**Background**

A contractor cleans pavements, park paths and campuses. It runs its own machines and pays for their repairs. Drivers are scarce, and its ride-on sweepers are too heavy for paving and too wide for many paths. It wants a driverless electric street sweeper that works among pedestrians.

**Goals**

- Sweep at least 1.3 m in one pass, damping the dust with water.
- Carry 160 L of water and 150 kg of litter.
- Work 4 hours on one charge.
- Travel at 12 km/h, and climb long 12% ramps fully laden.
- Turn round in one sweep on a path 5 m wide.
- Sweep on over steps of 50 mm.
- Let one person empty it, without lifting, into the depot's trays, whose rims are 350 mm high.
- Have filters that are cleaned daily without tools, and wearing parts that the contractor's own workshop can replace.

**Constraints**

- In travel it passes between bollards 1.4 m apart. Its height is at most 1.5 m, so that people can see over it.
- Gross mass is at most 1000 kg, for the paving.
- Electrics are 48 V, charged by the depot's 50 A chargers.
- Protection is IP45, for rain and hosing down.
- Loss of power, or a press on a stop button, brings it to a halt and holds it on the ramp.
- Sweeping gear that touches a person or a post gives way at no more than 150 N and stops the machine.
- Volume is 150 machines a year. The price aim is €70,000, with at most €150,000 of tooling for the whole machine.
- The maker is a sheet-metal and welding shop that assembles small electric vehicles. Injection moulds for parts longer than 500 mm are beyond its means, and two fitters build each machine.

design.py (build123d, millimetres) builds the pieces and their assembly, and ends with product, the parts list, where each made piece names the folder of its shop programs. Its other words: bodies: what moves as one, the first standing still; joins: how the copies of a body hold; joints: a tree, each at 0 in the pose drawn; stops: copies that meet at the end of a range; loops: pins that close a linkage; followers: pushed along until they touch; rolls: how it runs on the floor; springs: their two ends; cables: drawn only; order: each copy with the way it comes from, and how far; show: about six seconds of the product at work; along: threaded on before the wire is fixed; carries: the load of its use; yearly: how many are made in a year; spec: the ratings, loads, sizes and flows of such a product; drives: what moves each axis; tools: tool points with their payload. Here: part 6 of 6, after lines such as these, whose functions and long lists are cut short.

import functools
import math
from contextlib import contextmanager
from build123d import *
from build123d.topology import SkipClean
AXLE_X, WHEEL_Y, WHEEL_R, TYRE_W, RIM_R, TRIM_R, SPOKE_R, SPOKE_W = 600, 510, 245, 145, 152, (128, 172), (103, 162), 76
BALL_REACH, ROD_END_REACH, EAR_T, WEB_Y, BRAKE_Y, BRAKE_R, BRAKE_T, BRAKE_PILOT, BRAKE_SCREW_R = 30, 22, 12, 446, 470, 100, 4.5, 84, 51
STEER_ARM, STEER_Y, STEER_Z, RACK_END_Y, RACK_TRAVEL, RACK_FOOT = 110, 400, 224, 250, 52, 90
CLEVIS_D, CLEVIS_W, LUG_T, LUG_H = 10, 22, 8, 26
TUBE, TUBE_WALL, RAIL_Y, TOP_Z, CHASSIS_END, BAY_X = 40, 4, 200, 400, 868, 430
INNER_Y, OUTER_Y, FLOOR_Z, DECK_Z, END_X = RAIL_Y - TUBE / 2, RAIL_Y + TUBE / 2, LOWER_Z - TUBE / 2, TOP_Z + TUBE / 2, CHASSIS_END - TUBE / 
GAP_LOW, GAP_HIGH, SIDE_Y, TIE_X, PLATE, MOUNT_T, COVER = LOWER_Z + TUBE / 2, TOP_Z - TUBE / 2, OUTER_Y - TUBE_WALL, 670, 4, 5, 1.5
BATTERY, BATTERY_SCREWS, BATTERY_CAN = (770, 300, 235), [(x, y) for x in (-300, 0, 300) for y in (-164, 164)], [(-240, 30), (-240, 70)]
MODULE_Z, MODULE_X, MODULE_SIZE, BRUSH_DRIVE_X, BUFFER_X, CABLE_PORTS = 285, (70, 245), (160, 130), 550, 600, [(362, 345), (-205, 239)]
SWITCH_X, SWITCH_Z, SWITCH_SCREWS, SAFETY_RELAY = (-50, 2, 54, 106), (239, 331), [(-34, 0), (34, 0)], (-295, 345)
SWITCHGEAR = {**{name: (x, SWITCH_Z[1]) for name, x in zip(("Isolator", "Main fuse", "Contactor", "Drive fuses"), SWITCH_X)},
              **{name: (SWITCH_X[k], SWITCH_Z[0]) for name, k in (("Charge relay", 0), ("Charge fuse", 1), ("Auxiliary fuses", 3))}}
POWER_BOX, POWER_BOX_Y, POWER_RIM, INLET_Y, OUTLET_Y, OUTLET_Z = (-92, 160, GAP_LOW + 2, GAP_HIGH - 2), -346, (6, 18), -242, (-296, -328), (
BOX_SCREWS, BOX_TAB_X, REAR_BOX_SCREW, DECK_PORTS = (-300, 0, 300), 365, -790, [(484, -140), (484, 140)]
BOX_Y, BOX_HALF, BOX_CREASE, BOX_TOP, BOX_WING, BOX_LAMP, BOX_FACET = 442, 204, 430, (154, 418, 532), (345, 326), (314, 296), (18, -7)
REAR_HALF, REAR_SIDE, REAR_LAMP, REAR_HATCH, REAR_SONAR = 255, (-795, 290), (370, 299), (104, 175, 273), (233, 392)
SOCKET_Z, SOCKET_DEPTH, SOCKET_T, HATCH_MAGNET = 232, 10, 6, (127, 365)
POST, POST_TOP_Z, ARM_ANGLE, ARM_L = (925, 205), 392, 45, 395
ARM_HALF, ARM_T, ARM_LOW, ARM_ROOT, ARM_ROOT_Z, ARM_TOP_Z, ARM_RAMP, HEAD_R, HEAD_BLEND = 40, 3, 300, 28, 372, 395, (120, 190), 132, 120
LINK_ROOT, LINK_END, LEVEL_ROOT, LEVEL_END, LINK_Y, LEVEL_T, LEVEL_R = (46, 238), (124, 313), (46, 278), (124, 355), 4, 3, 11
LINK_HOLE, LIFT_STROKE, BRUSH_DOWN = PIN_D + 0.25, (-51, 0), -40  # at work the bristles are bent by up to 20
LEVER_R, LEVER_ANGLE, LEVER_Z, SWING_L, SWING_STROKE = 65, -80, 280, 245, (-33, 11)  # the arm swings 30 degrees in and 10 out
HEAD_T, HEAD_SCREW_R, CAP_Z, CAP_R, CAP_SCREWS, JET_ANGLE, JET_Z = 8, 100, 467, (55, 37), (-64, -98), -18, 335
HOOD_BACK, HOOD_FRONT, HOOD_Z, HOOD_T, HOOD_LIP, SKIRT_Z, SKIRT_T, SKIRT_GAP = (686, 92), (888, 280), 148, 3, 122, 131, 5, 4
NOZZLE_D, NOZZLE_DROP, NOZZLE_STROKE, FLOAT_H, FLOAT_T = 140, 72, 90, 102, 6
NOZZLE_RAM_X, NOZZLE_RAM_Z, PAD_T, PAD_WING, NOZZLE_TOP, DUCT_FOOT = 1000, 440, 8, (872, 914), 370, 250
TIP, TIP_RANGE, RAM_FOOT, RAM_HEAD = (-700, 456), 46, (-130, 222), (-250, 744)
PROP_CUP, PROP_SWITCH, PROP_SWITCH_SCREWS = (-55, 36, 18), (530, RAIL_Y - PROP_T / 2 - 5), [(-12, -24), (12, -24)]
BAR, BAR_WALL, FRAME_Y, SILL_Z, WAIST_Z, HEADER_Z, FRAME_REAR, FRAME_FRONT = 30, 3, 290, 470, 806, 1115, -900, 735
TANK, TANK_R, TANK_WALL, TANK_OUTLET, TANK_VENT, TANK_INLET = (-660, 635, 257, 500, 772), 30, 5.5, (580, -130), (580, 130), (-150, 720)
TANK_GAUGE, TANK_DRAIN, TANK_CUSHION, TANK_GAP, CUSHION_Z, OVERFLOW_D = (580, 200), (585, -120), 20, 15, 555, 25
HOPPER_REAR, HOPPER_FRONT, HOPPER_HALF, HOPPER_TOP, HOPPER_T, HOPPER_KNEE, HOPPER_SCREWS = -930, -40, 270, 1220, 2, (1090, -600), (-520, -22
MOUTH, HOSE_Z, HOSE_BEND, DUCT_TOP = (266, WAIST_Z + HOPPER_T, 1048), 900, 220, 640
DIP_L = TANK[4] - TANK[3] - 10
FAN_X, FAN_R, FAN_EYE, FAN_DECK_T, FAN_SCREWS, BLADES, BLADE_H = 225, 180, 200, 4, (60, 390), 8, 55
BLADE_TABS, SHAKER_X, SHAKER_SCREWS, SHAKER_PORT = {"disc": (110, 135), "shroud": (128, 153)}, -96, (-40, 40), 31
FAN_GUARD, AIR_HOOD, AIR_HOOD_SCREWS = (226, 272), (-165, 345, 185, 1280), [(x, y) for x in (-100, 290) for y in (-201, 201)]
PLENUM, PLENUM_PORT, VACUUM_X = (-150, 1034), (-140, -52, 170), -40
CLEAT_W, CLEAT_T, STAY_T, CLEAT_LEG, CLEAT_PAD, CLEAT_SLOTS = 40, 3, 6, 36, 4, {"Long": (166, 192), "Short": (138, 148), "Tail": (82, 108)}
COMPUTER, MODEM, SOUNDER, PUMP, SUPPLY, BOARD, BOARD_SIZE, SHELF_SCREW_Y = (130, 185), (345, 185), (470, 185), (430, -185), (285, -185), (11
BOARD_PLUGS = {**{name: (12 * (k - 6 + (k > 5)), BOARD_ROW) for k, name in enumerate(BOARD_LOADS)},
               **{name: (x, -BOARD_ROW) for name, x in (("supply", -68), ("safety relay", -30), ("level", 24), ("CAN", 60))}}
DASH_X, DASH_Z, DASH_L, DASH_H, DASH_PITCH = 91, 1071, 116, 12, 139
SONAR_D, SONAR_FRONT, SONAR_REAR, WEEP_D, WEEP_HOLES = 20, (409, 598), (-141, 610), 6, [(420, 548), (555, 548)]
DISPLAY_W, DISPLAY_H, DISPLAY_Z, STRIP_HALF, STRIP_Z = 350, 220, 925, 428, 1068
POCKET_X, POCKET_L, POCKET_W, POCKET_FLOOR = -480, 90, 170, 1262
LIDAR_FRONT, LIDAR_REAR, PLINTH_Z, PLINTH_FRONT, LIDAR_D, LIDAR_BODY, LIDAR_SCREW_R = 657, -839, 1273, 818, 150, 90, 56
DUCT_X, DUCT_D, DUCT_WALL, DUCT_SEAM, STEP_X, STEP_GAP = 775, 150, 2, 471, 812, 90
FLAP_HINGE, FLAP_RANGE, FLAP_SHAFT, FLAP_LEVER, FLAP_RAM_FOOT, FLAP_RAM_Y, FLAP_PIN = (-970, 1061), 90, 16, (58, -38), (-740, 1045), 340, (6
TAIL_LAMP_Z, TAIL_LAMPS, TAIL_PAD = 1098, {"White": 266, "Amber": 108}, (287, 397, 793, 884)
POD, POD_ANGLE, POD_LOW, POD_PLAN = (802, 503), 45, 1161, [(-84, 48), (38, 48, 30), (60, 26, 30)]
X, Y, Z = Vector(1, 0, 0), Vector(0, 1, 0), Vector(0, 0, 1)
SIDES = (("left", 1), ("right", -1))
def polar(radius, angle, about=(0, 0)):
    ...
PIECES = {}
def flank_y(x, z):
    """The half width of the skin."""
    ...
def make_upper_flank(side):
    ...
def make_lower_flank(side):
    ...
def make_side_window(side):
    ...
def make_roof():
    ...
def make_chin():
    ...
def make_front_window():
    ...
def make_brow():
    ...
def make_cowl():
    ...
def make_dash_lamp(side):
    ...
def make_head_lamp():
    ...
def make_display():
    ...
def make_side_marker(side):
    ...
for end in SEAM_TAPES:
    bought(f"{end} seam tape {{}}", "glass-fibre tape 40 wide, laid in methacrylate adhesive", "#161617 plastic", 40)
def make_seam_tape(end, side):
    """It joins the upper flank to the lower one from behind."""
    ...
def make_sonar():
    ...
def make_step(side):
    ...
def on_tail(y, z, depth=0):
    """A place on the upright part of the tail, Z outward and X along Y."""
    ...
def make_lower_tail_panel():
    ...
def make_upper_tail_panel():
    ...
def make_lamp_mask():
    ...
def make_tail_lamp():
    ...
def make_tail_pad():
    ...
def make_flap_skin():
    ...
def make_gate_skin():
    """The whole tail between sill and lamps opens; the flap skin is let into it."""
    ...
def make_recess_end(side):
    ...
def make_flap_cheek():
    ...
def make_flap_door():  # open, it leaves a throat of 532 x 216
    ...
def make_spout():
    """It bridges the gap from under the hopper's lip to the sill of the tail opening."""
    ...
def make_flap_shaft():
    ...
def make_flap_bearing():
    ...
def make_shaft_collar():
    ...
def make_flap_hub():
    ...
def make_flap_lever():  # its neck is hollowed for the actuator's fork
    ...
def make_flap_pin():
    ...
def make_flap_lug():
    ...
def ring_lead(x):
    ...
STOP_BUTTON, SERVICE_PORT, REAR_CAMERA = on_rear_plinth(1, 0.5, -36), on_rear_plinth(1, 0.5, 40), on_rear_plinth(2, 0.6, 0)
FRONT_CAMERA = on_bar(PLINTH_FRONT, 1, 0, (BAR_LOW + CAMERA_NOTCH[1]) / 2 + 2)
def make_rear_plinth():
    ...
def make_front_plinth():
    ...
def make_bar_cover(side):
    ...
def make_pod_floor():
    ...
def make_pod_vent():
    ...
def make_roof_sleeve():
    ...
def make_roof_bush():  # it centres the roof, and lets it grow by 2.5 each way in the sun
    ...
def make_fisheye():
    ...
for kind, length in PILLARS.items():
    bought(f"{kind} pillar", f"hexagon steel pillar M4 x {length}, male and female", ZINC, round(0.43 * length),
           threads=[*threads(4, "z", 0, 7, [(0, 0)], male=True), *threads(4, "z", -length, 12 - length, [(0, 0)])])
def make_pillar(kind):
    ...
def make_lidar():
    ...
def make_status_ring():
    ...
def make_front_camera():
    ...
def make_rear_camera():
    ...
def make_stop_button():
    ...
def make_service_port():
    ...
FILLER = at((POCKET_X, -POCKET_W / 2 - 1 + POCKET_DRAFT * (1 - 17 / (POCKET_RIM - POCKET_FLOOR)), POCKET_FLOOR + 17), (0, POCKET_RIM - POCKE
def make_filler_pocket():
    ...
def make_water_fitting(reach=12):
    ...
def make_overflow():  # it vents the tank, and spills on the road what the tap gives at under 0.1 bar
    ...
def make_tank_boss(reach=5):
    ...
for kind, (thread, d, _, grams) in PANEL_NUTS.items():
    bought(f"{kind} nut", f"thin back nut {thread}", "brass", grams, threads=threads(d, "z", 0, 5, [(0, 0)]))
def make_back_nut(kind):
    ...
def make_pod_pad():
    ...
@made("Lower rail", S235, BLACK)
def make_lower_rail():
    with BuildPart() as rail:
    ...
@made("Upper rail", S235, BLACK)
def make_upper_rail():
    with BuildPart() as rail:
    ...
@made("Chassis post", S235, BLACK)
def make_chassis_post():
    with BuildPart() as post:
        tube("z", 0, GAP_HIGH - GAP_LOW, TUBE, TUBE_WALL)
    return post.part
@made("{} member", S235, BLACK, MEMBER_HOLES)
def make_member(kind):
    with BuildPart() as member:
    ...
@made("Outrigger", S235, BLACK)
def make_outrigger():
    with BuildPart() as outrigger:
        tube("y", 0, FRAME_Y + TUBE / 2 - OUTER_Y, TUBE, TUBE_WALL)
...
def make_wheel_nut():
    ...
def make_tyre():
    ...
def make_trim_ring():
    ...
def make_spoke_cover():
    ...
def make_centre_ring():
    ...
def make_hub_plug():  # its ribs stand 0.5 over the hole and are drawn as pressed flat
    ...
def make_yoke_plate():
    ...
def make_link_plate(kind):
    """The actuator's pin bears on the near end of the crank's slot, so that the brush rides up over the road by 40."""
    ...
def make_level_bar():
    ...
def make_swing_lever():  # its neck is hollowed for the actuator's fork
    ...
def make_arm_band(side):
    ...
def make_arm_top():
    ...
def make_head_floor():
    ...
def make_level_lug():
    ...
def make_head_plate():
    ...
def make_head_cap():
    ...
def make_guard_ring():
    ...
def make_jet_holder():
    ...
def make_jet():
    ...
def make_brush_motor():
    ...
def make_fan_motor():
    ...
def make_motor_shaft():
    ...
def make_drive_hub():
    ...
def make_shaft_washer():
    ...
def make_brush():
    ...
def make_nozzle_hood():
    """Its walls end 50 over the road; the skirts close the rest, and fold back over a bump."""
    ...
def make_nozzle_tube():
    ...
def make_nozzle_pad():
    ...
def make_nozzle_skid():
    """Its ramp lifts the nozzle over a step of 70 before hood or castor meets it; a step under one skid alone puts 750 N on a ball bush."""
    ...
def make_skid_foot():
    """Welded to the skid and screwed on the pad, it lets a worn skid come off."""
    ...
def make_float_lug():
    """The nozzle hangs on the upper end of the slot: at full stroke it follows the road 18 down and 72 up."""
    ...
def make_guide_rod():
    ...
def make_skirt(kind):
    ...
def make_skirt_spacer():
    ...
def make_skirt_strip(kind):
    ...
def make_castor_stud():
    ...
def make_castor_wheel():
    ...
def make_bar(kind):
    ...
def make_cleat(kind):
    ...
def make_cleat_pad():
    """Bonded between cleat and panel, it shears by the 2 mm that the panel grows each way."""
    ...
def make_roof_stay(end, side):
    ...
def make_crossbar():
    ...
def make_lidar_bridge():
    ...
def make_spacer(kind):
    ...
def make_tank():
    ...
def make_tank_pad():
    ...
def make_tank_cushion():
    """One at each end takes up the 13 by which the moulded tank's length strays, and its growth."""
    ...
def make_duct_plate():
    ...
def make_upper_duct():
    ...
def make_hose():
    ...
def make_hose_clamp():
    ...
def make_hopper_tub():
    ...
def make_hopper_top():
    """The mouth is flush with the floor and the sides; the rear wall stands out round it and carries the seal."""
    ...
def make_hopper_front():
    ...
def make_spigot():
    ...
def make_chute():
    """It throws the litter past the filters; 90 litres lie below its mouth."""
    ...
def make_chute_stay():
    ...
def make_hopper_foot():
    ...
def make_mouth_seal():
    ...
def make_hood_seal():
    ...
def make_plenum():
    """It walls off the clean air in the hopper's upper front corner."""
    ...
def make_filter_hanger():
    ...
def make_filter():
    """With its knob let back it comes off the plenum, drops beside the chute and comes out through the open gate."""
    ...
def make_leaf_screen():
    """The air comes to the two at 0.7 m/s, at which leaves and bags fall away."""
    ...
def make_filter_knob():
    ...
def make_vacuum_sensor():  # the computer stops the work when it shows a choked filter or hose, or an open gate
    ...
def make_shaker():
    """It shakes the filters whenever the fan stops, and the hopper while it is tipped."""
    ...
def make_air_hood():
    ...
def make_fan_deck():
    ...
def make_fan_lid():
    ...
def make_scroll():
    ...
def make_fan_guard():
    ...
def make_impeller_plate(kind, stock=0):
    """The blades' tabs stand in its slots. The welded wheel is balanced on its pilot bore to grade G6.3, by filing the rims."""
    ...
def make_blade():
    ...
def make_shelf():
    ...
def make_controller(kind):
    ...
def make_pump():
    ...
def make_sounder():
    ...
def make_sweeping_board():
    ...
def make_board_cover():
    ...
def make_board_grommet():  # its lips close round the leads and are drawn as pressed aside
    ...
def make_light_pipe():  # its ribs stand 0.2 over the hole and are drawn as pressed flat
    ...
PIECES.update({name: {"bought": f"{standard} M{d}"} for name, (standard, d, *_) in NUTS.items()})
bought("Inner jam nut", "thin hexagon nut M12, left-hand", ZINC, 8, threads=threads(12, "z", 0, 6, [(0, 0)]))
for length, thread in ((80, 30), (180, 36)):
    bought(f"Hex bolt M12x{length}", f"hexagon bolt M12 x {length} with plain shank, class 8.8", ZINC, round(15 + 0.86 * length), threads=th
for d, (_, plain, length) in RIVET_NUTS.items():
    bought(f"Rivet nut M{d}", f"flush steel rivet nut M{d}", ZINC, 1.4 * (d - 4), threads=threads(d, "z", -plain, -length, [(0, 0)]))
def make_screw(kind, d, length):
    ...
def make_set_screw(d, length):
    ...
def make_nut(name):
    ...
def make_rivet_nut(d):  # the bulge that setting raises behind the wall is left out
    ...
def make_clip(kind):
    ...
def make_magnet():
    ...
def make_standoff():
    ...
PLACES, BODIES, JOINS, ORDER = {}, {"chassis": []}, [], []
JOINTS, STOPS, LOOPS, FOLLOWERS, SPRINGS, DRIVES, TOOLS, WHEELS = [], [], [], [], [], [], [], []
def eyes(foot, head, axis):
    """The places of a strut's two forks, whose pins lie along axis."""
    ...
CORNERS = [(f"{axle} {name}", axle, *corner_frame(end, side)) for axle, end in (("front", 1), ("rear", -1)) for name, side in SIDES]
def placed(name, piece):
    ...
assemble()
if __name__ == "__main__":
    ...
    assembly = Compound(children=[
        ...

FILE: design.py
        *placed("Isolator handle", make_isolator_handle()),  # Isolator handle
        *placed("Isolator", make_switchgear("Isolator")),  # Isolator
        *placed("Main fuse", make_switchgear("Main fuse")),  # Main fuse
        *placed("Contactor", make_switchgear("Contactor")),  # Contactor
        *placed("Drive fuses", make_switchgear("Drive fuses")),  # Drive fuses
        *placed("Auxiliary fuses", make_switchgear("Auxiliary fuses")),  # Auxiliary fuses
        *placed("Safety relay", make_switchgear("Safety relay")),  # Safety relay
        *placed("Charge relay", make_switchgear("Charge relay")),  # Charge relay
        *placed("Charge fuse", make_switchgear("Charge fuse")),  # Charge fuse
        *placed("Battery", make_battery()),  # Battery
        *placed("Cap screw M8x16", make_screw("Cap", 8, 16)),  # Cap screw M8x16
        *placed("Rack", make_rack()),  # Rack
        *placed("Rack bar", make_rack_bar()),  # Rack bar
        *placed("Pivot bracket", make_pivot_bracket()),  # Pivot bracket
        *placed("Button screw M8x16", make_screw("Button", 8, 16)),  # Button screw M8x16
        *placed("Wishbone", make_wishbone()),  # Wishbone
        *placed("Long sleeve", make_sleeve("Long")),  # Long sleeve
        *placed("Foot lug", make_lug("Foot")),  # Foot lug
        *placed("Wishbone lug", make_lug("Wishbone")),  # Wishbone lug
        *placed("Bush", make_bush()),  # Bush
        *placed("Long pivot tube", make_pivot_tube("Long")),  # Long pivot tube
        *placed("Ball joint", make_ball_joint()),  # Ball joint
        *placed("Ball stud", make_ball_stud(11, BALL_REACH)),  # Ball stud
        *placed("Knuckle web", make_knuckle_web()),  # Knuckle web
        *placed("Knuckle ear", make_knuckle_ear()),  # Knuckle ear
        *placed("Steering arm", make_steering_arm()),  # Steering arm
        *placed("Hub motor stator", make_stator()),  # Hub motor stator
        *placed("Hub motor rotor", make_rotor()),  # Hub motor rotor
        *placed("Brake disc", make_brake_disc()),  # Brake disc
        *placed("Button screw M6x12", make_screw("Button", 6, 12)),  # Button screw M6x12
        *placed("Cap screw M10x25", make_screw("Cap", 10, 25)),  # Cap screw M10x25
        *placed("Caliper", make_caliper()),  # Caliper
        *placed("Cap screw M8x20", make_screw("Cap", 8, 20)),  # Cap screw M8x20
        *placed("Lock nut M12", make_nut("Lock nut M12")),  # Lock nut M12
        *placed("Damper", make_damper()),  # Damper
        *placed("Road spring", make_road_spring()),  # Road spring
        *placed("Damper rod", make_damper_rod()),  # Damper rod
        *placed("Hex bolt M12x180", make_screw("Hex", 12, 180)),  # Hex bolt M12x180
        *placed("Tie rod", make_tie_rod()),  # Tie rod
        *placed("Inner jam nut", make_nut("Jam nut")),  # Inner jam nut
        *placed("Inner rod end", make_rod_end()),  # Inner rod end
        *placed("Inner rod end stud", make_ball_stud(10, ROD_END_REACH)),  # Inner rod end stud
        *placed("Jam nut", make_nut("Jam nut")),  # Jam nut
        *placed("Rod end", make_rod_end()),  # Rod end
        *placed("Rod end stud", make_ball_stud(10, ROD_END_REACH)),  # Rod end stud
        *placed("Breakaway strut", make_breakaway_strut()),  # Breakaway strut
        *placed("Breakaway spring", make_breakaway_spring()),  # Breakaway spring
        *placed("Breakaway rod", make_breakaway_rod()),  # Breakaway rod
        *placed("Small actuator", make_actuator("Small")),  # Small actuator
        *placed("Small actuator rod", make_actuator_rod("Small")),  # Small actuator rod
        *placed("Swing lever", make_swing_lever()),  # Swing lever
        *placed("Yoke plate", make_yoke_plate()),  # Yoke plate
        *placed("Short sleeve", make_sleeve("Short")),  # Short sleeve
        *placed("Arm band left", make_arm_band(1)),  # Arm band left
        *placed("Head floor", make_head_floor()),  # Head floor
        *placed("Arm top", make_arm_top()),  # Arm top
        *placed("Level lug", make_level_lug()),  # Level lug
        *placed("Rivet nut M5", make_rivet_nut(5)),  # Rivet nut M5
        *placed("Mid sleeve", make_sleeve("Mid")),  # Mid sleeve
        *placed("Lift crank", make_link_plate("crank")),  # Lift crank
        *placed("Lift link", make_link_plate("link")),  # Lift link
        *placed("Lift actuator", make_actuator("Lift")),  # Lift actuator
        *placed("Lift actuator rod", make_actuator_rod("Lift")),  # Lift actuator rod
        *placed("Level pin", make_clevis_pin("Level")),  # Level pin
        *placed("Arm pin", make_clevis_pin("Arm")),  # Arm pin
        *placed("Ram clip", make_clip("Ram")),  # Ram clip
        *placed("Level bar", make_level_bar()),  # Level bar
        *placed("Jet holder", make_jet_holder()),  # Jet holder
        *placed("Jet", make_jet()),  # Jet
        *placed("Jet nut", make_nut("Jet nut")),  # Jet nut
        *placed("Brush motor", make_brush_motor()),  # Brush motor
        *placed("Brush shaft", make_motor_shaft()),  # Brush shaft
        *placed("Cap screw M5x12", make_screw("Cap", 5, 12)),  # Cap screw M5x12
        *placed("Drive hub", make_drive_hub()),  # Drive hub
        *placed("Shaft washer", make_shaft_washer()),  # Shaft washer
        *placed("Cap screw M8x25", make_screw("Cap", 8, 25)),  # Cap screw M8x25
        *placed("Guard ring", make_guard_ring()),  # Guard ring
        *placed("Head plate", make_head_plate()),  # Head plate
        *placed("Head cap", make_head_cap()),  # Head cap
        *placed("Tapping screw 4.8x19", make_screw("Tapping", 4.8, 19)),  # Tapping screw 4.8x19
        *placed("Cap screw M5x16", make_screw("Cap", 5, 16)),  # Cap screw M5x16
        *placed("Brush", make_brush()),  # Brush
        *placed("Link pin", make_clevis_pin("Link")),  # Link pin
        *placed("Shim", make_shim()),  # Shim
        *placed("Arm band right", make_arm_band(-1)),  # Arm band right
        *placed("Nozzle hood", make_nozzle_hood()),  # Nozzle hood
        *placed("Nozzle tube", make_nozzle_tube()),  # Nozzle tube
        *placed("Nozzle pad", make_nozzle_pad()),  # Nozzle pad
        *placed("Float lug", make_float_lug()),  # Float lug
        *placed("Nozzle skid", make_nozzle_skid()),  # Nozzle skid
        *placed("Skid foot", make_skid_foot()),  # Skid foot
        *placed("Guide rod", make_guide_rod()),  # Guide rod
        *placed("Rear skirt", make_skirt("Rear")),  # Rear skirt
        *placed("Skirt spacer", make_skirt_spacer()),  # Skirt spacer
        *placed("Rear skirt strip", make_skirt_strip("Rear")),  # Rear skirt strip
        *placed("Castor wheel", make_castor_wheel()),  # Castor wheel
        *placed("Button screw M5x20", make_screw("Button", 5, 20)),  # Button screw M5x20
        *placed("Lock nut M5", make_nut("Lock nut M5")),  # Lock nut M5
        *placed("Side skirt", make_skirt("Side")),  # Side skirt
        *placed("Side skirt strip", make_skirt_strip("Side")),  # Side skirt strip
        *placed("Castor stud", make_castor_stud()),  # Castor stud
        *placed("Float pin", make_clevis_pin("Float")),  # Float pin
        *placed("Rear box", make_rear_box()),  # Rear box
        *placed("Lid boss", make_lid_boss()),  # Lid boss
        *placed("Button screw M6x30", make_screw("Button", 6, 30)),  # Button screw M6x30
        *placed("Rear lamp", make_strip_lamp(REAR_LAMP[0])),  # Rear lamp
        *placed("Sonar", make_sonar()),  # Sonar
        *placed("Button screw M6x16", make_screw("Button", 6, 16)),  # Button screw M6x16
        *placed("Hitch", make_hitch()),  # Hitch
        *placed("Hitch pin", make_hitch_pin()),  # Hitch pin
        *placed("Charge hatch", make_charge_hatch()),  # Charge hatch
        *placed("Sill", make_bar("Sill")),  # Sill
        *placed("Bearer", make_bar("Bearer")),  # Bearer
        *placed("Prop cup", make_prop_cup()),  # Prop cup
        *placed("Bearer stub", make_bar("Bearer stub")),  # Bearer stub
        *placed("Lower post", make_bar("Lower post")),  # Lower post
        *placed("Waist rail", make_bar("Waist rail")),  # Waist rail
        *placed("Tail post", make_bar("Tail post")),  # Tail post
        *placed("Upper post", make_bar("Upper post")),  # Upper post
        *placed("Header rail", make_bar("Header rail")),  # Header rail
        *placed("Rear roof stay left", make_roof_stay("Rear", 1)),  # Rear roof stay left
        *placed("Front roof stay left", make_roof_stay("Front", 1)),  # Front roof stay left
        *placed("Rear roof stay right", make_roof_stay("Rear", -1)),  # Rear roof stay right
        *placed("Front roof stay right", make_roof_stay("Front", -1)),  # Front roof stay right
        *placed("Tank stop", make_bar("Tank stop")),  # Tank stop
        *placed("Flap lug", make_flap_lug()),  # Flap lug
        *placed("Cross bar", make_bar("Cross bar")),  # Cross bar
        *placed("Shelf bar", make_bar("Shelf bar")),  # Shelf bar
        *placed("Brow bar", make_bar("Brow bar")),  # Brow bar
        *placed("Short pivot tube", make_pivot_tube("Short")),  # Short pivot tube
        *placed("Tank cushion", make_tank_cushion()),  # Tank cushion
        *placed("Tank pad", make_tank_pad()),  # Tank pad
        *placed("Tank", make_tank()),  # Tank
        *placed("Dip tube", make_water_fitting(DIP_L)),  # Dip tube
        *placed("Overflow", make_overflow()),  # Overflow
        *placed("Level sensor", make_tank_boss(DIP_L)),  # Level sensor
        *placed("Drain", make_tank_boss()),  # Drain
        *placed("Tank fitting", make_water_fitting()),  # Tank fitting
        *placed("Hopper tub", make_hopper_tub()),  # Hopper tub
        *placed("Hopper top", make_hopper_top()),  # Hopper top
        *placed("Hopper front", make_hopper_front()),  # Hopper front
        *placed("Spigot", make_spigot()),  # Spigot
        *placed("Chute", make_chute()),  # Chute
        *placed("Chute stay", make_chute_stay()),  # Chute stay
        *placed("Plenum", make_plenum()),  # Plenum
        *placed("Filter hanger", make_filter_hanger()),  # Filter hanger
        *placed("Hopper foot", make_hopper_foot()),  # Hopper foot
        *placed("Mouth seal", make_mouth_seal()),  # Mouth seal
        *placed("Hood seal", make_hood_seal()),  # Hood seal
        *placed("Cap screw M6x16", make_screw("Cap", 6, 16)),  # Cap screw M6x16
        *placed("Filter", make_filter()),  # Filter
        *placed("Leaf screen", make_leaf_screen()),  # Leaf screen
        *placed("Filter knob", make_filter_knob()),  # Filter knob
        *placed("Button screw M5x16", make_screw("Button", 5, 16)),  # Button screw M5x16
        *placed("Shaker", make_shaker()),  # Shaker
        *placed("Button screw M5x10", make_screw("Button", 5, 10)),  # Button screw M5x10
        *placed("Shelf", make_shelf()),  # Shelf
        *placed("Standoff", make_standoff()),  # Standoff
        *placed("Sweeping board", make_sweeping_board()),  # Sweeping board
        *placed("Pan screw M3x6", make_screw("Pan", 3, 6)),  # Pan screw M3x6
        *placed("Board cover", make_board_cover()),  # Board cover
        *placed("Light pipe", make_light_pipe()),  # Light pipe
        *placed("Board grommet", make_board_grommet()),  # Board grommet
        *placed("Button screw M5x12", make_screw("Button", 5, 12)),  # Button screw M5x12
        *placed("Computer", make_controller("Computer")),  # Computer
        *placed("Modem", make_controller("Modem")),  # Modem
        *placed("Logic supply", make_controller("Logic supply")),  # Logic supply
        *placed("Pump", make_pump()),  # Pump
        *placed("Sounder", make_sounder()),  # Sounder
        *placed("Upper duct", make_upper_duct()),  # Upper duct
        *placed("Duct plate", make_duct_plate()),  # Duct plate
        *placed("Hose", make_hose()),  # Hose
        *placed("Hose clamp", make_hose_clamp()),  # Hose clamp
        *placed("Fan deck", make_fan_deck()),  # Fan deck
        *placed("Scroll", make_scroll()),  # Scroll
        *placed("Fan guard", make_fan_guard()),  # Fan guard
        *placed("Fan motor", make_fan_motor()),  # Fan motor
        *placed("Fan shaft", make_motor_shaft()),  # Fan shaft
        *placed("Impeller disc", make_impeller_plate("disc")),  # Impeller disc
        *placed("Blade", make_blade()),  # Blade
        *placed("Impeller shroud", make_impeller_plate("shroud")),  # Impeller shroud
        *placed("Cap screw M8x12", make_screw("Cap", 8, 12)),  # Cap screw M8x12
        *placed("Fan spacer", make_spacer("Fan")),  # Fan spacer
        *placed("Fan lid", make_fan_lid()),  # Fan lid
        *placed("Cap screw M6x120", make_screw("Cap", 6, 120)),  # Cap screw M6x120
        *placed("Air hood", make_air_hood()),  # Air hood
        *placed("Vacuum sensor", make_vacuum_sensor()),  # Vacuum sensor
        *placed("Hood grommet", make_grommet("Hood")),  # Hood grommet
        *placed("Flap skin", make_flap_skin()),  # Flap skin
        *placed("Gate skin", make_gate_skin()),  # Gate skin
        *placed("Recess end left", make_recess_end(1)),  # Recess end left
        *placed("Recess end right", make_recess_end(-1)),  # Recess end right
        *placed("Flap cheek", make_flap_cheek()),  # Flap cheek
        *placed("Flap shaft", make_flap_shaft()),  # Flap shaft
        *placed("Flap door", make_flap_door()),  # Flap door
        *placed("Shaft collar", make_shaft_collar()),  # Shaft collar
        *placed("Set screw M6x8", make_set_screw(6, 8)),  # Set screw M6x8
        *placed("Flap bearing", make_flap_bearing()),  # Flap bearing
        *placed("Flap bush", make_bush(FLAP_SHAFT, 10)),  # Flap bush
        *placed("Flap hub", make_flap_hub()),  # Flap hub
        *placed("Flap lever", make_flap_lever()),  # Flap lever
        *placed("Flap pin", make_flap_pin()),  # Flap pin
        *placed("Cap screw M6x25", make_screw("Cap", 6, 25)),  # Cap screw M6x25
        *placed("Lower tail panel", make_lower_tail_panel()),  # Lower tail panel
        *placed("Upper tail panel", make_upper_tail_panel()),  # Upper tail panel
        *placed("Spout", make_spout()),  # Spout
        *placed("Tail cleat", make_cleat("Tail")),  # Tail cleat
        *placed("Tail pad", make_tail_pad()),  # Tail pad
        *placed("White tail lamp", make_tail_lamp()),  # White tail lamp
        *placed("Amber tail lamp", make_tail_lamp()),  # Amber tail lamp
        *placed("Lamp mask", make_lamp_mask()),  # Lamp mask
        *placed("Hex bolt M12x80", make_screw("Hex", 12, 80)),  # Hex bolt M12x80
        *placed("Tip actuator", make_actuator("Tip")),  # Tip actuator
        *placed("Tip actuator rod", make_actuator_rod("Tip")),  # Tip actuator rod
        *placed("Ram pin", make_clevis_pin("Ram")),  # Ram pin
        *placed("Upper flank left", make_upper_flank(1)),  # Upper flank left
        *placed("Lower flank left", make_lower_flank(1)),  # Lower flank left
        *placed("Side marker left", make_side_marker(1)),  # Side marker left
        *placed("Side window left", make_side_window(1)),  # Side window left
        *placed("Dash lamp left", make_dash_lamp(1)),  # Dash lamp left
        *placed("Rear seam tape left", make_seam_tape("Rear", 1)),  # Rear seam tape left
        *placed("Front seam tape left", make_seam_tape("Front", 1)),  # Front seam tape left
        *placed("Cleat pad", make_cleat_pad()),  # Cleat pad
        *placed("Short cleat", make_cleat("Short")),  # Short cleat
        *placed("Long cleat", make_cleat("Long")),  # Long cleat
        *placed("Upper flank right", make_upper_flank(-1)),  # Upper flank right
        *placed("Lower flank right", make_lower_flank(-1)),  # Lower flank right
        *placed("Side marker right", make_side_marker(-1)),  # Side marker right
        *placed("Side window right", make_side_window(-1)),  # Side window right
        *placed("Dash lamp right", make_dash_lamp(-1)),  # Dash lamp right
        *placed("Rear seam tape right", make_seam_tape("Rear", -1)),  # Rear seam tape right
        *placed("Front seam tape right", make_seam_tape("Front", -1)),  # Front seam tape right
        *placed("Front window", make_front_window()),  # Front window
        *placed("Chin", make_chin()),  # Chin
        *placed("Brow", make_brow()),  # Brow
        *placed("Cowl", make_cowl()),  # Cowl
        *placed("Head lamp", make_head_lamp()),  # Head lamp
        *placed("Display", make_display()),  # Display
        *placed("Step left", make_step(1)),  # Step left
        *placed("Step right", make_step(-1)),  # Step right
        *placed("Crossbar spacer", make_spacer("Crossbar")),  # Crossbar spacer
        *placed("Crossbar", make_crossbar()),  # Crossbar
        *placed("Lidar", make_lidar()),  # Lidar
        *placed("Short pillar", make_pillar("Short")),  # Short pillar
        *placed("Cap screw M4x20", make_screw("Cap", 4, 20)),  # Cap screw M4x20
        *placed("Cap screw M8x120", make_screw("Cap", 8, 120)),  # Cap screw M8x120
        *placed("Lock nut M8", make_nut("Lock nut M8")),  # Lock nut M8
        *placed("Pod pad", make_pod_pad()),  # Pod pad
        *placed("Bar cover left", make_bar_cover(1)),  # Bar cover left
        *placed("Pod floor", make_pod_floor()),  # Pod floor
        *placed("Pod vent", make_pod_vent()),  # Pod vent
        *placed("Fisheye", make_fisheye()),  # Fisheye
        *placed("Fisheye nut", make_back_nut("Fisheye")),  # Fisheye nut
        *placed("Bar cover right", make_bar_cover(-1)),  # Bar cover right
        *placed("Bridge spacer", make_spacer("Bridge")),  # Bridge spacer
        *placed("Lidar bridge", make_lidar_bridge()),  # Lidar bridge
        *placed("Long pillar", make_pillar("Long")),  # Long pillar
        *placed("Cap screw M6x70", make_screw("Cap", 6, 70)),  # Cap screw M6x70
        *placed("Roof", make_roof()),  # Roof
        *placed("Filler pocket", make_filler_pocket()),  # Filler pocket
        *placed("Filler coupling", make_water_fitting()),  # Filler coupling
        *placed("Filler nut", make_back_nut("Filler")),  # Filler nut
        *placed("Rear plinth", make_rear_plinth()),  # Rear plinth
        *placed("Status ring", make_status_ring()),  # Status ring
        *placed("Stop button", make_stop_button()),  # Stop button
        *placed("Panel nut", make_back_nut("Panel")),  # Panel nut
        *placed("Service port", make_service_port()),  # Service port
        *placed("Rear camera", make_rear_camera()),  # Rear camera
        *placed("Roof bush", make_roof_bush()),  # Roof bush
        *placed("Roof sleeve", make_roof_sleeve()),  # Roof sleeve
        *placed("Front plinth", make_front_plinth()),  # Front plinth
        *placed("Front camera", make_front_camera()),  # Front camera
        *placed("Front cover", make_front_cover()),  # Front cover
        *placed("Upper nose box", make_nose_box("Upper")),  # Upper nose box
        *placed("Lower nose box", make_nose_box("Lower")),  # Lower nose box
        *placed("Side box left", make_side_box(1)),  # Side box left
        *placed("Hatch frame", make_hatch_frame()),  # Hatch frame
        *placed("Box tab", make_box_tab()),  # Box tab
        *placed("Magnet", make_magnet()),  # Magnet
        *placed("Side lamp", make_strip_lamp(BOX_LAMP[0])),  # Side lamp
        *placed("Hatch", make_hatch()),  # Hatch
        *placed("Lock", make_lock()),  # Lock
        *placed("Side box right", make_side_box(-1)),  # Side box right
        *placed("Rim", make_rim()),  # Rim
        *placed("Tyre", make_tyre()),  # Tyre
        *placed("Wheel nut", make_wheel_nut()),  # Wheel nut
        *placed("Spoke cover", make_spoke_cover()),  # Spoke cover
        *placed("Trim ring", make_trim_ring()),  # Trim ring
        *placed("Centre ring", make_centre_ring()),  # Centre ring
        *placed("Hub plug", make_hub_plug()),  # Hub plug
    ])

CABLES = []
RED, DARK, BLUE, ORANGE, YELLOW = "#b02018 rubber", "black rubber", "#3060b0 plastic", "#e07818 rubber", "#e0c020 rubber"
UNDER_PROP = DECK_Z + 10  # the height at which cables cross the left rail
SLACK = "slack"  # in a course, the corners after it only shape a free bow between two clamps


def cable(d, finish, *course):
    """A cable along corners, rounded to three diameters and more; a name in the course is the body that carries the corners after it."""
    corners, body = [], "chassis"
    for item in course:
        if isinstance(item, str):
            body = item
        else:
            corners.append((body, Vector(item)))
    through = []
    for k, ((near, a), (far, b)) in enumerate(zip(corners, corners[1:])):
        way, turns = (b - a).normalized(), []
        for i in (k, k + 1):
            bend = (corners[i][1] - corners[i - 1][1]).get_angle(corners[i + 1][1] - corners[i][1]) if 0 < i < len(corners) - 1 else 0
            turns.append(3.4 * d * math.tan(math.radians(bend) / 2))
        share = min(1, 0.96 * (b - a).length / max(sum(turns), 1))
        through += [[carrier, [round(v, 1) for v in spot], [round(v, 3) for v in way]] for carrier, spot in ((near, a + way * turns[0] * share), (far, b - way * turns[1] * share)) if carrier != SLACK]
    CABLES.append({"d": d, "finish": finish, "through": through})


def from_plug(module, side, row, lane):
    """From a plug of a module in a side box, up over the rail."""
    x, z = MODULE_X[module] + 57, MODULE_Z + 32 * row
    return [(x, side * (SIDE_Y + 54), z), (x, side * (SIDE_Y + 114 - 10 * row), z), (x + lane, side * 290, UNDER_PROP if side > 0 else 446)]


def from_fuses(block, way):
    """From a way of a fuse block, through its gland in the power box and up to the rail."""
    (x, z), (row, level) = SWITCHGEAR[block], divmod(way, 2)
    x, y, z, lane = x + 6 - 14 * row, OUTLET_Y[row], z + OUTLET_Z[level], POWER_BOX[1] + (136 if z < MODULE_Z else 90) + 30 * row - 15 * level
    return [(x, -SIDE_Y - COVER - 32, z), (x, y, z), (lane, y, z), (lane, -285, 440)]


def forward(side, lane=0):
    """Over the battery and down through the front deck."""
    x, y = DECK_PORTS[1]
    return [(360, side * y + lane, 452), (x, side * y + lane, 458), (x, side * y + lane, 335)]


def over_hinge(lane):
    """Past the tipping hinge with a slack loop, then forward under the right waist rail."""
    y = -110 + lane
    return [(-300, y, 440), (TIP[0] + 30, y, 436), "body", (TIP[0] - 18, y, 520), (TIP[0] - 30, y, 690 - lane / 2), (TIP[0] - 30, -340, 690 - lane / 2), (20 - lane, -340, 690 - lane / 2)]


def into_arm(name, side, lane, *spots):
    """Round the swing post and along the level bar, whose ends keep their distance, to spots in the arm."""
    frame, (x0, z0), (x1, z1), y = Pos(POST[0], side * POST[1], 0) * Rot(0, 0, side * ARM_ANGLE), LEVEL_ROOT, LEVEL_END, 19
    local = lambda *corners: [(frame * Pos(corner)).position for corner in corners]
    return [(760, side * 104, 340 + lane), (885, side * 125, 318 + lane), f"{name} yoke", *local((-8, 28, 305 + lane), (x0, y, z0 + lane)),
            f"{name} arm", *local((x1, y, z1 - 3 + lane), (200, y + 3, z1 - 3 + lane), *spots)]


def from_relay(way):
    """From the top of the safety relay."""
    x, z = SAFETY_RELAY
    return [(x + 8 * way, -238, z + 20), (x + 8 * way, -238, 440)]


def into_plinth(side, lane, place, depth):
    """Along the header rail, under the lidar bridge and up to a unit in the rear plinth."""
    end = (place * Pos(0, 0, -depth)).position
    return [(-792, side * 335, 1142), (-792, side * 250, 1155), (-905, end.Y + lane, 1146), (-920, end.Y, 1190), end]


def from_computer(port):
    x, y = COMPUTER[0] + (-40, -14, 14, 40)[port], COMPUTER[1] + 77
    return ["body", (x, y, WAIST_Z + 21), (x, 335 + 8 * port, WAIST_Z + 21), (x, 335 + 8 * port, 1140)]


def from_board(plug, z=None):
    x, y = (a + b for a, b in zip(BOARD, BOARD_PLUGS[plug]))
    return ["body", (x, y, WAIST_Z + 20), (x, y, z or 885 + 4 * list(BOARD_PLUGS).index(plug))]


def board_to_header(plug):
    """From the board, out past the frame and up to the right header rail."""
    *start, (x, y, z) = from_board(plug)
    return [*start, (x, y, z), (x, -355, z), (x, -355, 1132)]


def from_supply(port):
    x, y = SUPPLY[0] + (-40, -14, 14, 40)[port], SUPPLY[1] + 48
    return ["body", (x, y, WAIST_Z + 21), (x, y + 32, WAIST_Z + 21), (x, y + 32, 945 + 14 * port)]


def wire_power():
    top, links = FLOOR_Z + TUBE_WALL + PLATE + BATTERY[2] + 12, -238
    isolator, fuse, contactor, drives, relay, charge, others = SWITCHGEAR.values()
    cable(14, RED, (-45, -110, top), (-45, -165, 440), (-166, INLET_Y, 440), (-166, INLET_Y, isolator[1]), (isolator[0] - 23, INLET_Y, isolator[1]))
    for d, finish, (x0, z), near, (x1, _), far in ((14, RED, isolator, 23, fuse, 20), (14, RED, fuse, 20, contactor, 23), (14, RED, contactor, 23, drives, 20), (12, ORANGE, relay, 23, charge, 20)):
        cable(d, finish, (x0 + near, links, z), (x1 - far, links, z))
    for d, finish, (x, z0), (_, z1) in ((9, RED, drives, others), (12, ORANGE, fuse, charge)):
        cable(d, finish, (x, links, z0 - 26), (x, links, z1 + 26))
    cable(6, RED, (fuse[0] + 20, links, fuse[1] - 20), (others[0] - 20, links, others[1] + 12))
    x, y, z = from_plug(1, -1, -1, 0)[0]
    cable(7, RED, *from_fuses("Auxiliary fuses", 1)[:2], (x, OUTLET_Y[0], z + 2), (x, y, z + 2))
    cable(14, DARK, (-45, 110, top), (-45, 165, 438), (-70, 240, 438), (-70, 240, MODULE_Z), (MODULE_X[0] - 80, 240, MODULE_Z))
    cable(11, DARK, (MODULE_X[0] + 80, 240, MODULE_Z), (MODULE_X[1] - 80, 240, MODULE_Z))
    cable(11, DARK, (15, -100, top + 4), (15, -100, 450), (300, -100, 445), (300, -240, 445), (300, -240, MODULE_Z + 51))
    (x, z), socket = CABLE_PORTS[-1], 45 + SOCKET_DEPTH - CHASSIS_END
    cable(12, ORANGE, (socket, 0, SOCKET_Z), (-730, 0, SOCKET_Z), (-540, -182, 345), (-400, -182, 345), (-320, -182, z), (x - 32, -182, z), (x + 28, INLET_Y, z), (relay[0] - 23, INLET_Y, z))
    (x, y), (_, charger) = BATTERY_CAN
    cable(6, DARK, (x, y, top), (x, y, 440), *over_hinge(80)[1:], (-60, -340, 760), (60, -340, 760), (60, -340, 1005), (120, 150, 1005), (120, 150, WAIST_Z + 67))
    cable(6, DARK, (x, charger, top), (x, charger, 440), (-540, charger, 440), (-750, 14, SOCKET_Z), (socket, 14, SOCKET_Z))


def wire_stop():
    (x, z), button = SWITCHGEAR["Contactor"], over_hinge(-14)[1:6]
    cable(6, YELLOW, *from_relay(-2), (-311, button[0][1], 440), *button, (TIP[0] - 30, -325, 1142), *into_plinth(-1, 0, STOP_BUTTON, 30))
    cable(6, YELLOW, *from_relay(-1), (-303, -82, 440), *over_hinge(28)[1:], (-8, -340, 891), *from_board("safety relay", 891)[:0:-1])
    coil, brakes = from_relay(1)[0], from_relay(2)[0]
    cable(6, YELLOW, coil, (coil[0], INLET_Y, 408), (-205, INLET_Y, 408), (-205, INLET_Y, MODULE_Z), (-65, INLET_Y, MODULE_Z), (-30, -256, MODULE_Z), (x, -256, MODULE_Z), (x, -256, z - 23))
    cable(6, YELLOW, brakes, (brakes[0], -228, 399), (215, -228, 399), (215, -235, MODULE_Z + 51))
    cable(6, YELLOW, *from_relay(-3), (-319, -150, 440), (-540, -150, 440), (-750, -14, SOCKET_Z), (45 + SOCKET_DEPTH - CHASSIS_END, -14, SOCKET_Z))
    for x in MODULE_X:
        cable(7, YELLOW, *from_relay(0), (-295, -165, 455), (x + 25, -165, 455), (x + 25, 100, UNDER_PROP), (x + 25, 245, UNDER_PROP), (x + 25, 245, MODULE_Z + 51))

def wire_chassis():
    heavy, light = (functools.partial(from_fuses, block) for block in ("Drive fuses", "Auxiliary fuses"))
    for module in (0, 1):
        cable(11, RED, *heavy(module), (190 + 14 * module, 100, UNDER_PROP), *from_plug(module, 1, 1, 63 - 161 * module)[::-1])
    # Each lead to a knuckle hangs in a bow that is 20 % longer than its span; steering and travel take 12 %.
    leads = ((14, 0, [(175, 335, 305), (110, 408, 292)], [(44, 412, 257), (0, 408, WHEEL_R), (0, 478, WHEEL_R)]),
             (5, 13, [(175, 320, 312), (125, 395, 305)], [(50, 402, 282), (-70, 402, 295), (-99, 418, 295), (-99, 418, WHEEL_R + 20)]))
    for (name, axle, frame, hand), (end, side) in zip(CORNERS, [(end, side) for end in (1, -1) for _, side in SIDES]):
        local = lambda corners: [(frame * Pos(hand * x, y, z)).position for x, y, z in corners]
        for d, lane, bow, tail in leads:
            x, y = end * (DECK_PORTS[1][0] - lane), side * DECK_PORTS[1][1]
            start = from_plug(end > 0, 1, (side - 1) // 2, -20 - 14 * side + lane)
            cable(d, DARK, *start, (start[-1][0], y, UNDER_PROP), (end * 380, y, 452), (x, y, 458), (x, y, 345), (x, side * 196, 296), (x, side * 240, 296), SLACK, *local(bow), f"{name} knuckle", *local(tail))
    for end, way in ((1, 2), (-1, 3)):
        x = end * (BAY_X + 6)
        cable(8, DARK, *light(way), (300, -125, 440), (end * 474, -125, 452), (end * 474, -125, 345), (x, -104, 315), (x, -104, STEER_Z + 20), (x, -70, STEER_Z + 20))
    plugs = [(BRUSH_DRIVE_X + 57, y, DECK_Z - 54) for y in (32, 0, -32)]
    cable(12, DARK, *heavy(2), (280, -152, 440), *forward(-1, -12), (plugs[1][0], 0, 318), plugs[1])
    for (name, side), plug in zip(SIDES, plugs[::2]):
        supply, (x, y) = lambda lane: [*from_plug(1, -1, 0, lane), (300 + lane, side * 140, 440), *forward(side, lane / 2), (690, side * 112 + lane / 2, 345 + lane / 2)], SWING_FOOT
        cable(7, DARK, plug, (*plug[:2], 325), *into_arm(name, side, 9, (ARM_L - 81, 3, 361), (ARM_L - 81, 3, 418), (ARM_L - 66, 12, 426), (ARM_L - 27, 12, 426)))
        cable(5, DARK, *supply(-16), (x + 60, side * y, 352), f"{name} swing case", (x + 60, side * y, LEVER_Z + 54))
        cable(4, DARK, (x - 50, side * y, LEVER_Z + 23), (x - 50, side * y, 345), SLACK, (x, side * y, 375), f"{name} swing case", (x + 45, side * y, 352), (x + 45, side * y, LEVER_Z + 54))
        *course, socket = into_arm(name, side, 0, (270, 20, 352), (300, -3, 352))
        cable(5, DARK, *supply(16), *course, f"{name} lift case", socket)
        ram = Plane(eyes(*((x, side * FRAME_Y, z) for x, z in (RAM_FOOT, RAM_HEAD)), Y * side)[0])
        to_ram = lambda lane: [(-50, side * 150, 440), (-50, side * 250, 440), (-100, side * 347, 420), f"{name} ram case", *(ram.from_local_coords((lane, 57, z)) for z in (215, 180))]
        cable(7, DARK, *from_plug(1, -1, 1, -30), *to_ram(-8))
        cable(4, YELLOW, (PROP_SWITCH[0] - 20, PROP_SWITCH[1] - 9, 450), (440, 172, 450), (100, 165, 450), *to_ram(0))
        cable(4, DARK, (0, side * BOX_Y, BOX_LAMP[1]), (0, side * 400, BOX_LAMP[1]), (100, side * 390, 410), (110, side * 280, UNDER_PROP), (240, -235, UNDER_PROP), (240, -235, MODULE_Z + 51))
        cable(4, DARK, (35.5 - CHASSIS_END, side * REAR_SONAR[0], REAR_SONAR[1]), (-790, side * 240, REAR_SONAR[1]), (-790, side * 240, 350), (-790, 60, 350), (-560, 60, 440), *over_hinge(40)[1:],
              (-20, -340, 900), (60, -250, 1000), (90, 150, 1000), (90, 150, WAIST_Z + 67))
    cable(5, DARK, *from_plug(1, -1, 0, 0), (300, -128, 440), *forward(-1, 12), (700, -100, 345), (835, -90, 345), (930, 37, 345), "nozzle case", (NOZZLE_RAM_X - 18, 37, 345))
    cable(4, DARK, (-CHASSIS_END - COVER, 0, REAR_LAMP[1]), (-780, 0, REAR_LAMP[1]), (-560, -60, 440), (250, -60, 440), (250, -235, 440), (250, -235, MODULE_Z + 51))
    cable(14, DARK, *heavy(3), (265, -110, 440), *over_hinge(0), (20, -340, 1050), (FAN_X, -200, 1050), (FAN_X, -72, 1050))
    cable(8, RED, *light(0), (296, -96, 440), *over_hinge(14), (6, -340, 945), (SUPPLY[0] - 40, -340, 945), *from_supply(0)[:0:-1])
    trunk = over_hinge(66)[:5]
    (x, z), ram = FLAP_RAM_FOOT, Plane(eyes(*((x, FLAP_RAM_Y, z) for x, z in (FLAP_RAM_FOOT, polar(*FLAP_LEVER, FLAP_HINGE))), Y)[0])
    cable(5, DARK, *from_plug(1, -1, 1, -40), (260, trunk[0][1], 440), *trunk, (trunk[-1][0], 345, trunk[-1][2]), (x + 10, FLAP_RAM_Y + 42, 900), (x + 10, FLAP_RAM_Y + 42, z),
          "flap ram case", ram.from_local_coords((0, 42, 2.6 * CLEVIS_D)))


def wire_body():
    lidar_foot, computer_top = PLINTH_Z - 32, WAIST_Z + 67
    cable(7, DARK, *from_computer(3), (645, 359, 1140), (645, 0, 1170), (645, 0, lidar_foot))
    cable(7, DARK, *from_computer(0), (-770, 335, 1140), (-770, 230, 1195), (LIDAR_REAR + 19, 0, 1200), (LIDAR_REAR + 19, 0, lidar_foot))
    cable(5, DARK, *from_computer(2), (765, 351, 1140), (765, 0, 1150), (765, 0, 1222), (FRONT_CAMERA * Pos(0, 0, -30)).position)
    cable(5, DARK, *from_computer(1), *into_plinth(1, 8, REAR_CAMERA, 14))
    cable(5, DARK, *from_computer(1), *into_plinth(1, 0, SERVICE_PORT, 25))
    cable(6, DARK, *from_computer(2)[:3], (600, 351, 960), (760, 150, 1000), (820, 150, 1000))
    cable(6, DARK, "body", (COMPUTER[0] + 98, COMPUTER[1], WAIST_Z + 25), (MODEM[0] - 58, MODEM[1], WAIST_Z + 25))
    cable(6, DARK, *from_board("CAN", 987), (COMPUTER[0] + 40, 150, 987), (COMPUTER[0] + 40, 150, computer_top))
    cable(6, RED, *from_supply(1), *from_board("supply", 959)[:0:-1])
    cable(6, RED, *from_supply(3), (200, 150, 987), (200, 150, computer_top))
    cable(5, DARK, *from_board("pump"), (PUMP[0] - 25, PUMP[1], 897), (PUMP[0] - 25, PUMP[1], WAIST_Z + CLEAT_T + 52))
    shaker_z = HOPPER_TOP + SHAKER_PORT
    cable(5, DARK, *board_to_header("shaker"), (SHAKER_X, -355, 1132), (SHAKER_X, -330, shaker_z), (SHAKER_X, -90, shaker_z), (SHAKER_X, -90, PLENUM[1] + 25), (SHAKER_X, -30, PLENUM[1] + 25))
    cable(5, DARK, *from_computer(0), (VACUUM_X, 335, 1140), (VACUUM_X, 300, shaker_z), (VACUUM_X, AIR_HOOD[2] + 36, shaker_z))
    cable(4, DARK, *from_board("sounder", 990), (SOUNDER[0] + 20, SOUNDER[1], 990), (SOUNDER[0] + 20, SOUNDER[1], WAIST_Z + CLEAT_T + 36))
    cable(4, DARK, *from_board("level", 995), (*TANK_GAUGE, 995), (*TANK_GAUGE, TANK[4] + 22))
    cable(4, DARK, *from_board("head lamp"), (600, -250, 1000), (760, -300, STRIP_Z), (817, -300, STRIP_Z))
    cable(3, DARK, *board_to_header("rear ring"), *into_plinth(-1, 0, Pos(*ring_lead(LIDAR_REAR), PLINTH_Z), 30), (*ring_lead(LIDAR_REAR), PLINTH_Z))
    cable(3, DARK, *from_board("front ring"), (600, -250, 1000), (756, -20, 1060), (756, -20, 1232), (*ring_lead(LIDAR_FRONT), 1250), (*ring_lead(LIDAR_FRONT), PLINTH_Z))
    for name, side in SIDES:
        cable(5, DARK, *from_computer(3), (690, 359, 1140), (690, side * 372, 1135), (720, side * 390, 1196), (POD[0] - 16, side * (POD[1] - 24), 1204), (POD[0], side * POD[1], POD_LOW + 30))
        cable(4, DARK, *from_board(f"{name} dash"), (470, -154, 1020), (470, side * 330, 1040), (450, side * 420, DASH_Z), (450, side * 473, DASH_Z))
        for x, z in (SONAR_FRONT, SONAR_REAR):
            cable(4, DARK, "body", (x, side * (flank_y(x, z) - 26), z), (x, side * 370, z), (110, side * 370, 760), (110, side * 370, 986), (110, 150, 986), (110, 150, computer_top))
        for use, y in zip(("reverse", "signal"), TAIL_LAMPS.values()):
            lamp = on_tail(side * y, TAIL_LAMP_Z)
            cable(4, DARK, *board_to_header(f"{name} {use}"), (-800, -380, 1130), (-940, -380, 1130), (-940, side * y, 1130), (lamp * Pos(0, 0, -40)).position, lamp.position)


def plumb():
    cable(14, BLUE, "body", FILLER.position - Y * 12, (POCKET_X, -350, FILLER.position.Z), (POCKET_X, -350, TANK_INLET[1] + 20), (-770, -350, TANK_INLET[1] + 20), (-770, *TANK_INLET), (TANK[0] - 26, *TANK_INLET))
    cable(OVERFLOW_D + 6, BLUE, "body", (TANK_VENT[0] + 36, TANK_VENT[1], TANK[4] + 25), (740, TANK_VENT[1] + 10, TANK[4] + 25), (720, 255, 600), (720, 255, 450))
    port = WAIST_Z + CLEAT_T + 38
    cable(14, BLUE, "body", (*TANK_OUTLET, TANK[4] + 26), (*TANK_OUTLET, port + 10), (PUMP[0] + 90, -92, port), (PUMP[0] + 30, -92, port), (PUMP[0] + 30, PUMP[1] + 46, port))
    for name, side in SIDES:
        jet = [polar(r, side * JET_ANGLE, (ARM_L, 0)) for r in (70, HEAD_R - 17)]
        course = over_hinge(52 + 4 * side)
        cable(6, BLUE, "body", (PUMP[0] + 30, PUMP[1] - 46, port), (PUMP[0] + 30, -340, port), (PUMP[0] + 30, *course[-1][1:]), *course[:2:-1], "chassis", *course[1::-1], *forward(side, -side * 13),
              *into_arm(name, side, -9, (290, 24, JET_Z + 6), (ARM_L - 40, 55, JET_Z + 4), (ARM_L + 35, 50, JET_Z), *((*spot, JET_Z) for spot in jet)))


# 48 V from the battery (51.2 V, 215 Ah) through isolator, 300 A fuse and 400 A contactor, in single cores of 70 mm2; all drives at their peak take 270 A. The drive fuses feed
# two traction inverters (100 A and 35 mm2 each; they take 80 at most; one cable of 3 x 10 mm2 a hub motor, with its Hall leads, and one a brake), the fan (50 A, 2 x 10 mm2;
# it takes 35) and the brush inverter (40 A, 2 x 6 mm2; 2 x 15 A, one cable a brush motor). The auxiliary fuses feed two racks (20 A; 12 A each) and the converter (30 A).
# All of this switchgear stands in the sealed power box, and its cores leave through glands. The battery's management board reports on CAN to the computer and to the charger.
# The charge socket reaches the battery through its relay, which only the charger's pilot closes, its 63 A fuse, the main fuse and the isolator: unplugged, it is dead.
# 24 V, 40 A, from the converter: four calipers (2 A each), two tipping rams (12 A each, only while parked), swing, nozzle and gate actuators (3 A each), lift actuators
# (2 A each), box lamps. Racks, fan and actuators have their own drives on CAN; a swing actuator's drive also reads its breakaway switch.
# 24 V, 15 A, from the logic supply, whose 15 A fuse lies ahead of the contactor: the computer (7 A with the lidars, cameras, sonars, vacuum sensor, display and modem that it
# supplies and reads) and the sweeping board (6 A: safety relay with the contactor's coil, pump, shaker, sounder, level sensor, and an output each for left, right, reverse, rings and lamps).
# The yellow leads are the stop circuit. Both contacts of the button go to the safety relay, which watches the contactor's mirror contact. It cuts the contactor's coil, both
# traction inverters' torque and the calipers' supply, so that they close on their springs whatever the rolling motors feed back. The charge socket's two plug contacts lie in
# the same loop: with a plug in, live or not, the machine stands braked. The prop switch opens the lowering input of both rams as soon as the prop leaves its rest.
# The body tips only while a key on the remote control is held; the sounder warns, and the fisheyes and sonars stop it if anyone comes within a metre.
# When the vacuum sensor shows a choked filter, the computer stops the machine and the fan and runs the shaker; if that doesn't clear it, it calls for service.
# Any other branch is drawn as one cable with its return and its CAN pair; the ties on the rails and the clamps on each side of a hinge are left out
# The blue lines are water hoses, listed among the cables: filler to tank, overflow to the road, dip tube to pump, pump to both jets
wire_power()
wire_stop()
wire_chassis()
wire_body()
plumb()

WORKING = {"left lift stroke": BRUSH_DOWN, "right lift stroke": BRUSH_DOWN, "nozzle stroke": NOZZLE_DROP}
UNTOUCHED = {"left breakaway": 0, "right breakaway": 0}

product = {
    "name": "Driverless street sweeper", "yearly": 150,
    "pieces": {name: PIECES[name] for name in PLACES}, "bodies": BODIES, "joins": JOINS, "joints": JOINTS, "stops": STOPS, "loops": LOOPS, "followers": FOLLOWERS, "springs": SPRINGS,
    "cables": CABLES, "drives": DRIVES, "tools": TOOLS, "order": ORDER,
    "rolls": {"along": [1, 0, 0], "wheels": WHEELS},
    "show": [{"light": True, "move": {**WORKING, "fan": 720}, "seconds": 1},
             {"move": {**UNTOUCHED, "roll": 500, "left brush": 540, "right brush": 540, "fan": 2880, "front steering": 36, "rear steering": 36, "left swing stroke": SWING_STROKE[1]}, "seconds": 1.5},
             {"move": {**UNTOUCHED, "roll": 1000, "left brush": 1080, "right brush": 1080, "fan": 5040, "front steering": -36, "rear steering": -36, "left swing stroke": -22, "right swing stroke": SWING_STROKE[1]}, "seconds": 1.5},
             {"move": {**UNTOUCHED, **dict.fromkeys(WORKING, 0), "front steering": 0, "rear steering": 0, "left swing stroke": 0, "right swing stroke": 0}, "seconds": 1},
             {"move": {"tip": TIP_RANGE, "flap": FLAP_RANGE}, "seconds": 1}, {"move": {"tip": 0, "flap": 0}, "seconds": 1}],
    "spec": {"grams": 590000, "size": [None, None, 1380], "volts": 48, "watts": 2400, "ip": 45, "run_hours": 4,
             "flows": [{"of": "air", "bar": 0.03, "in": [DUCT_X, 0, HOOD_Z + 10], "out": [HOPPER_FRONT - 30, 0, HOSE_Z], "bore": 125}]},
    "carries": [{"on": ["Tank-1"], "newtons": 1570}, {"on": ["Hopper tub-1"], "newtons": 1470}],
}
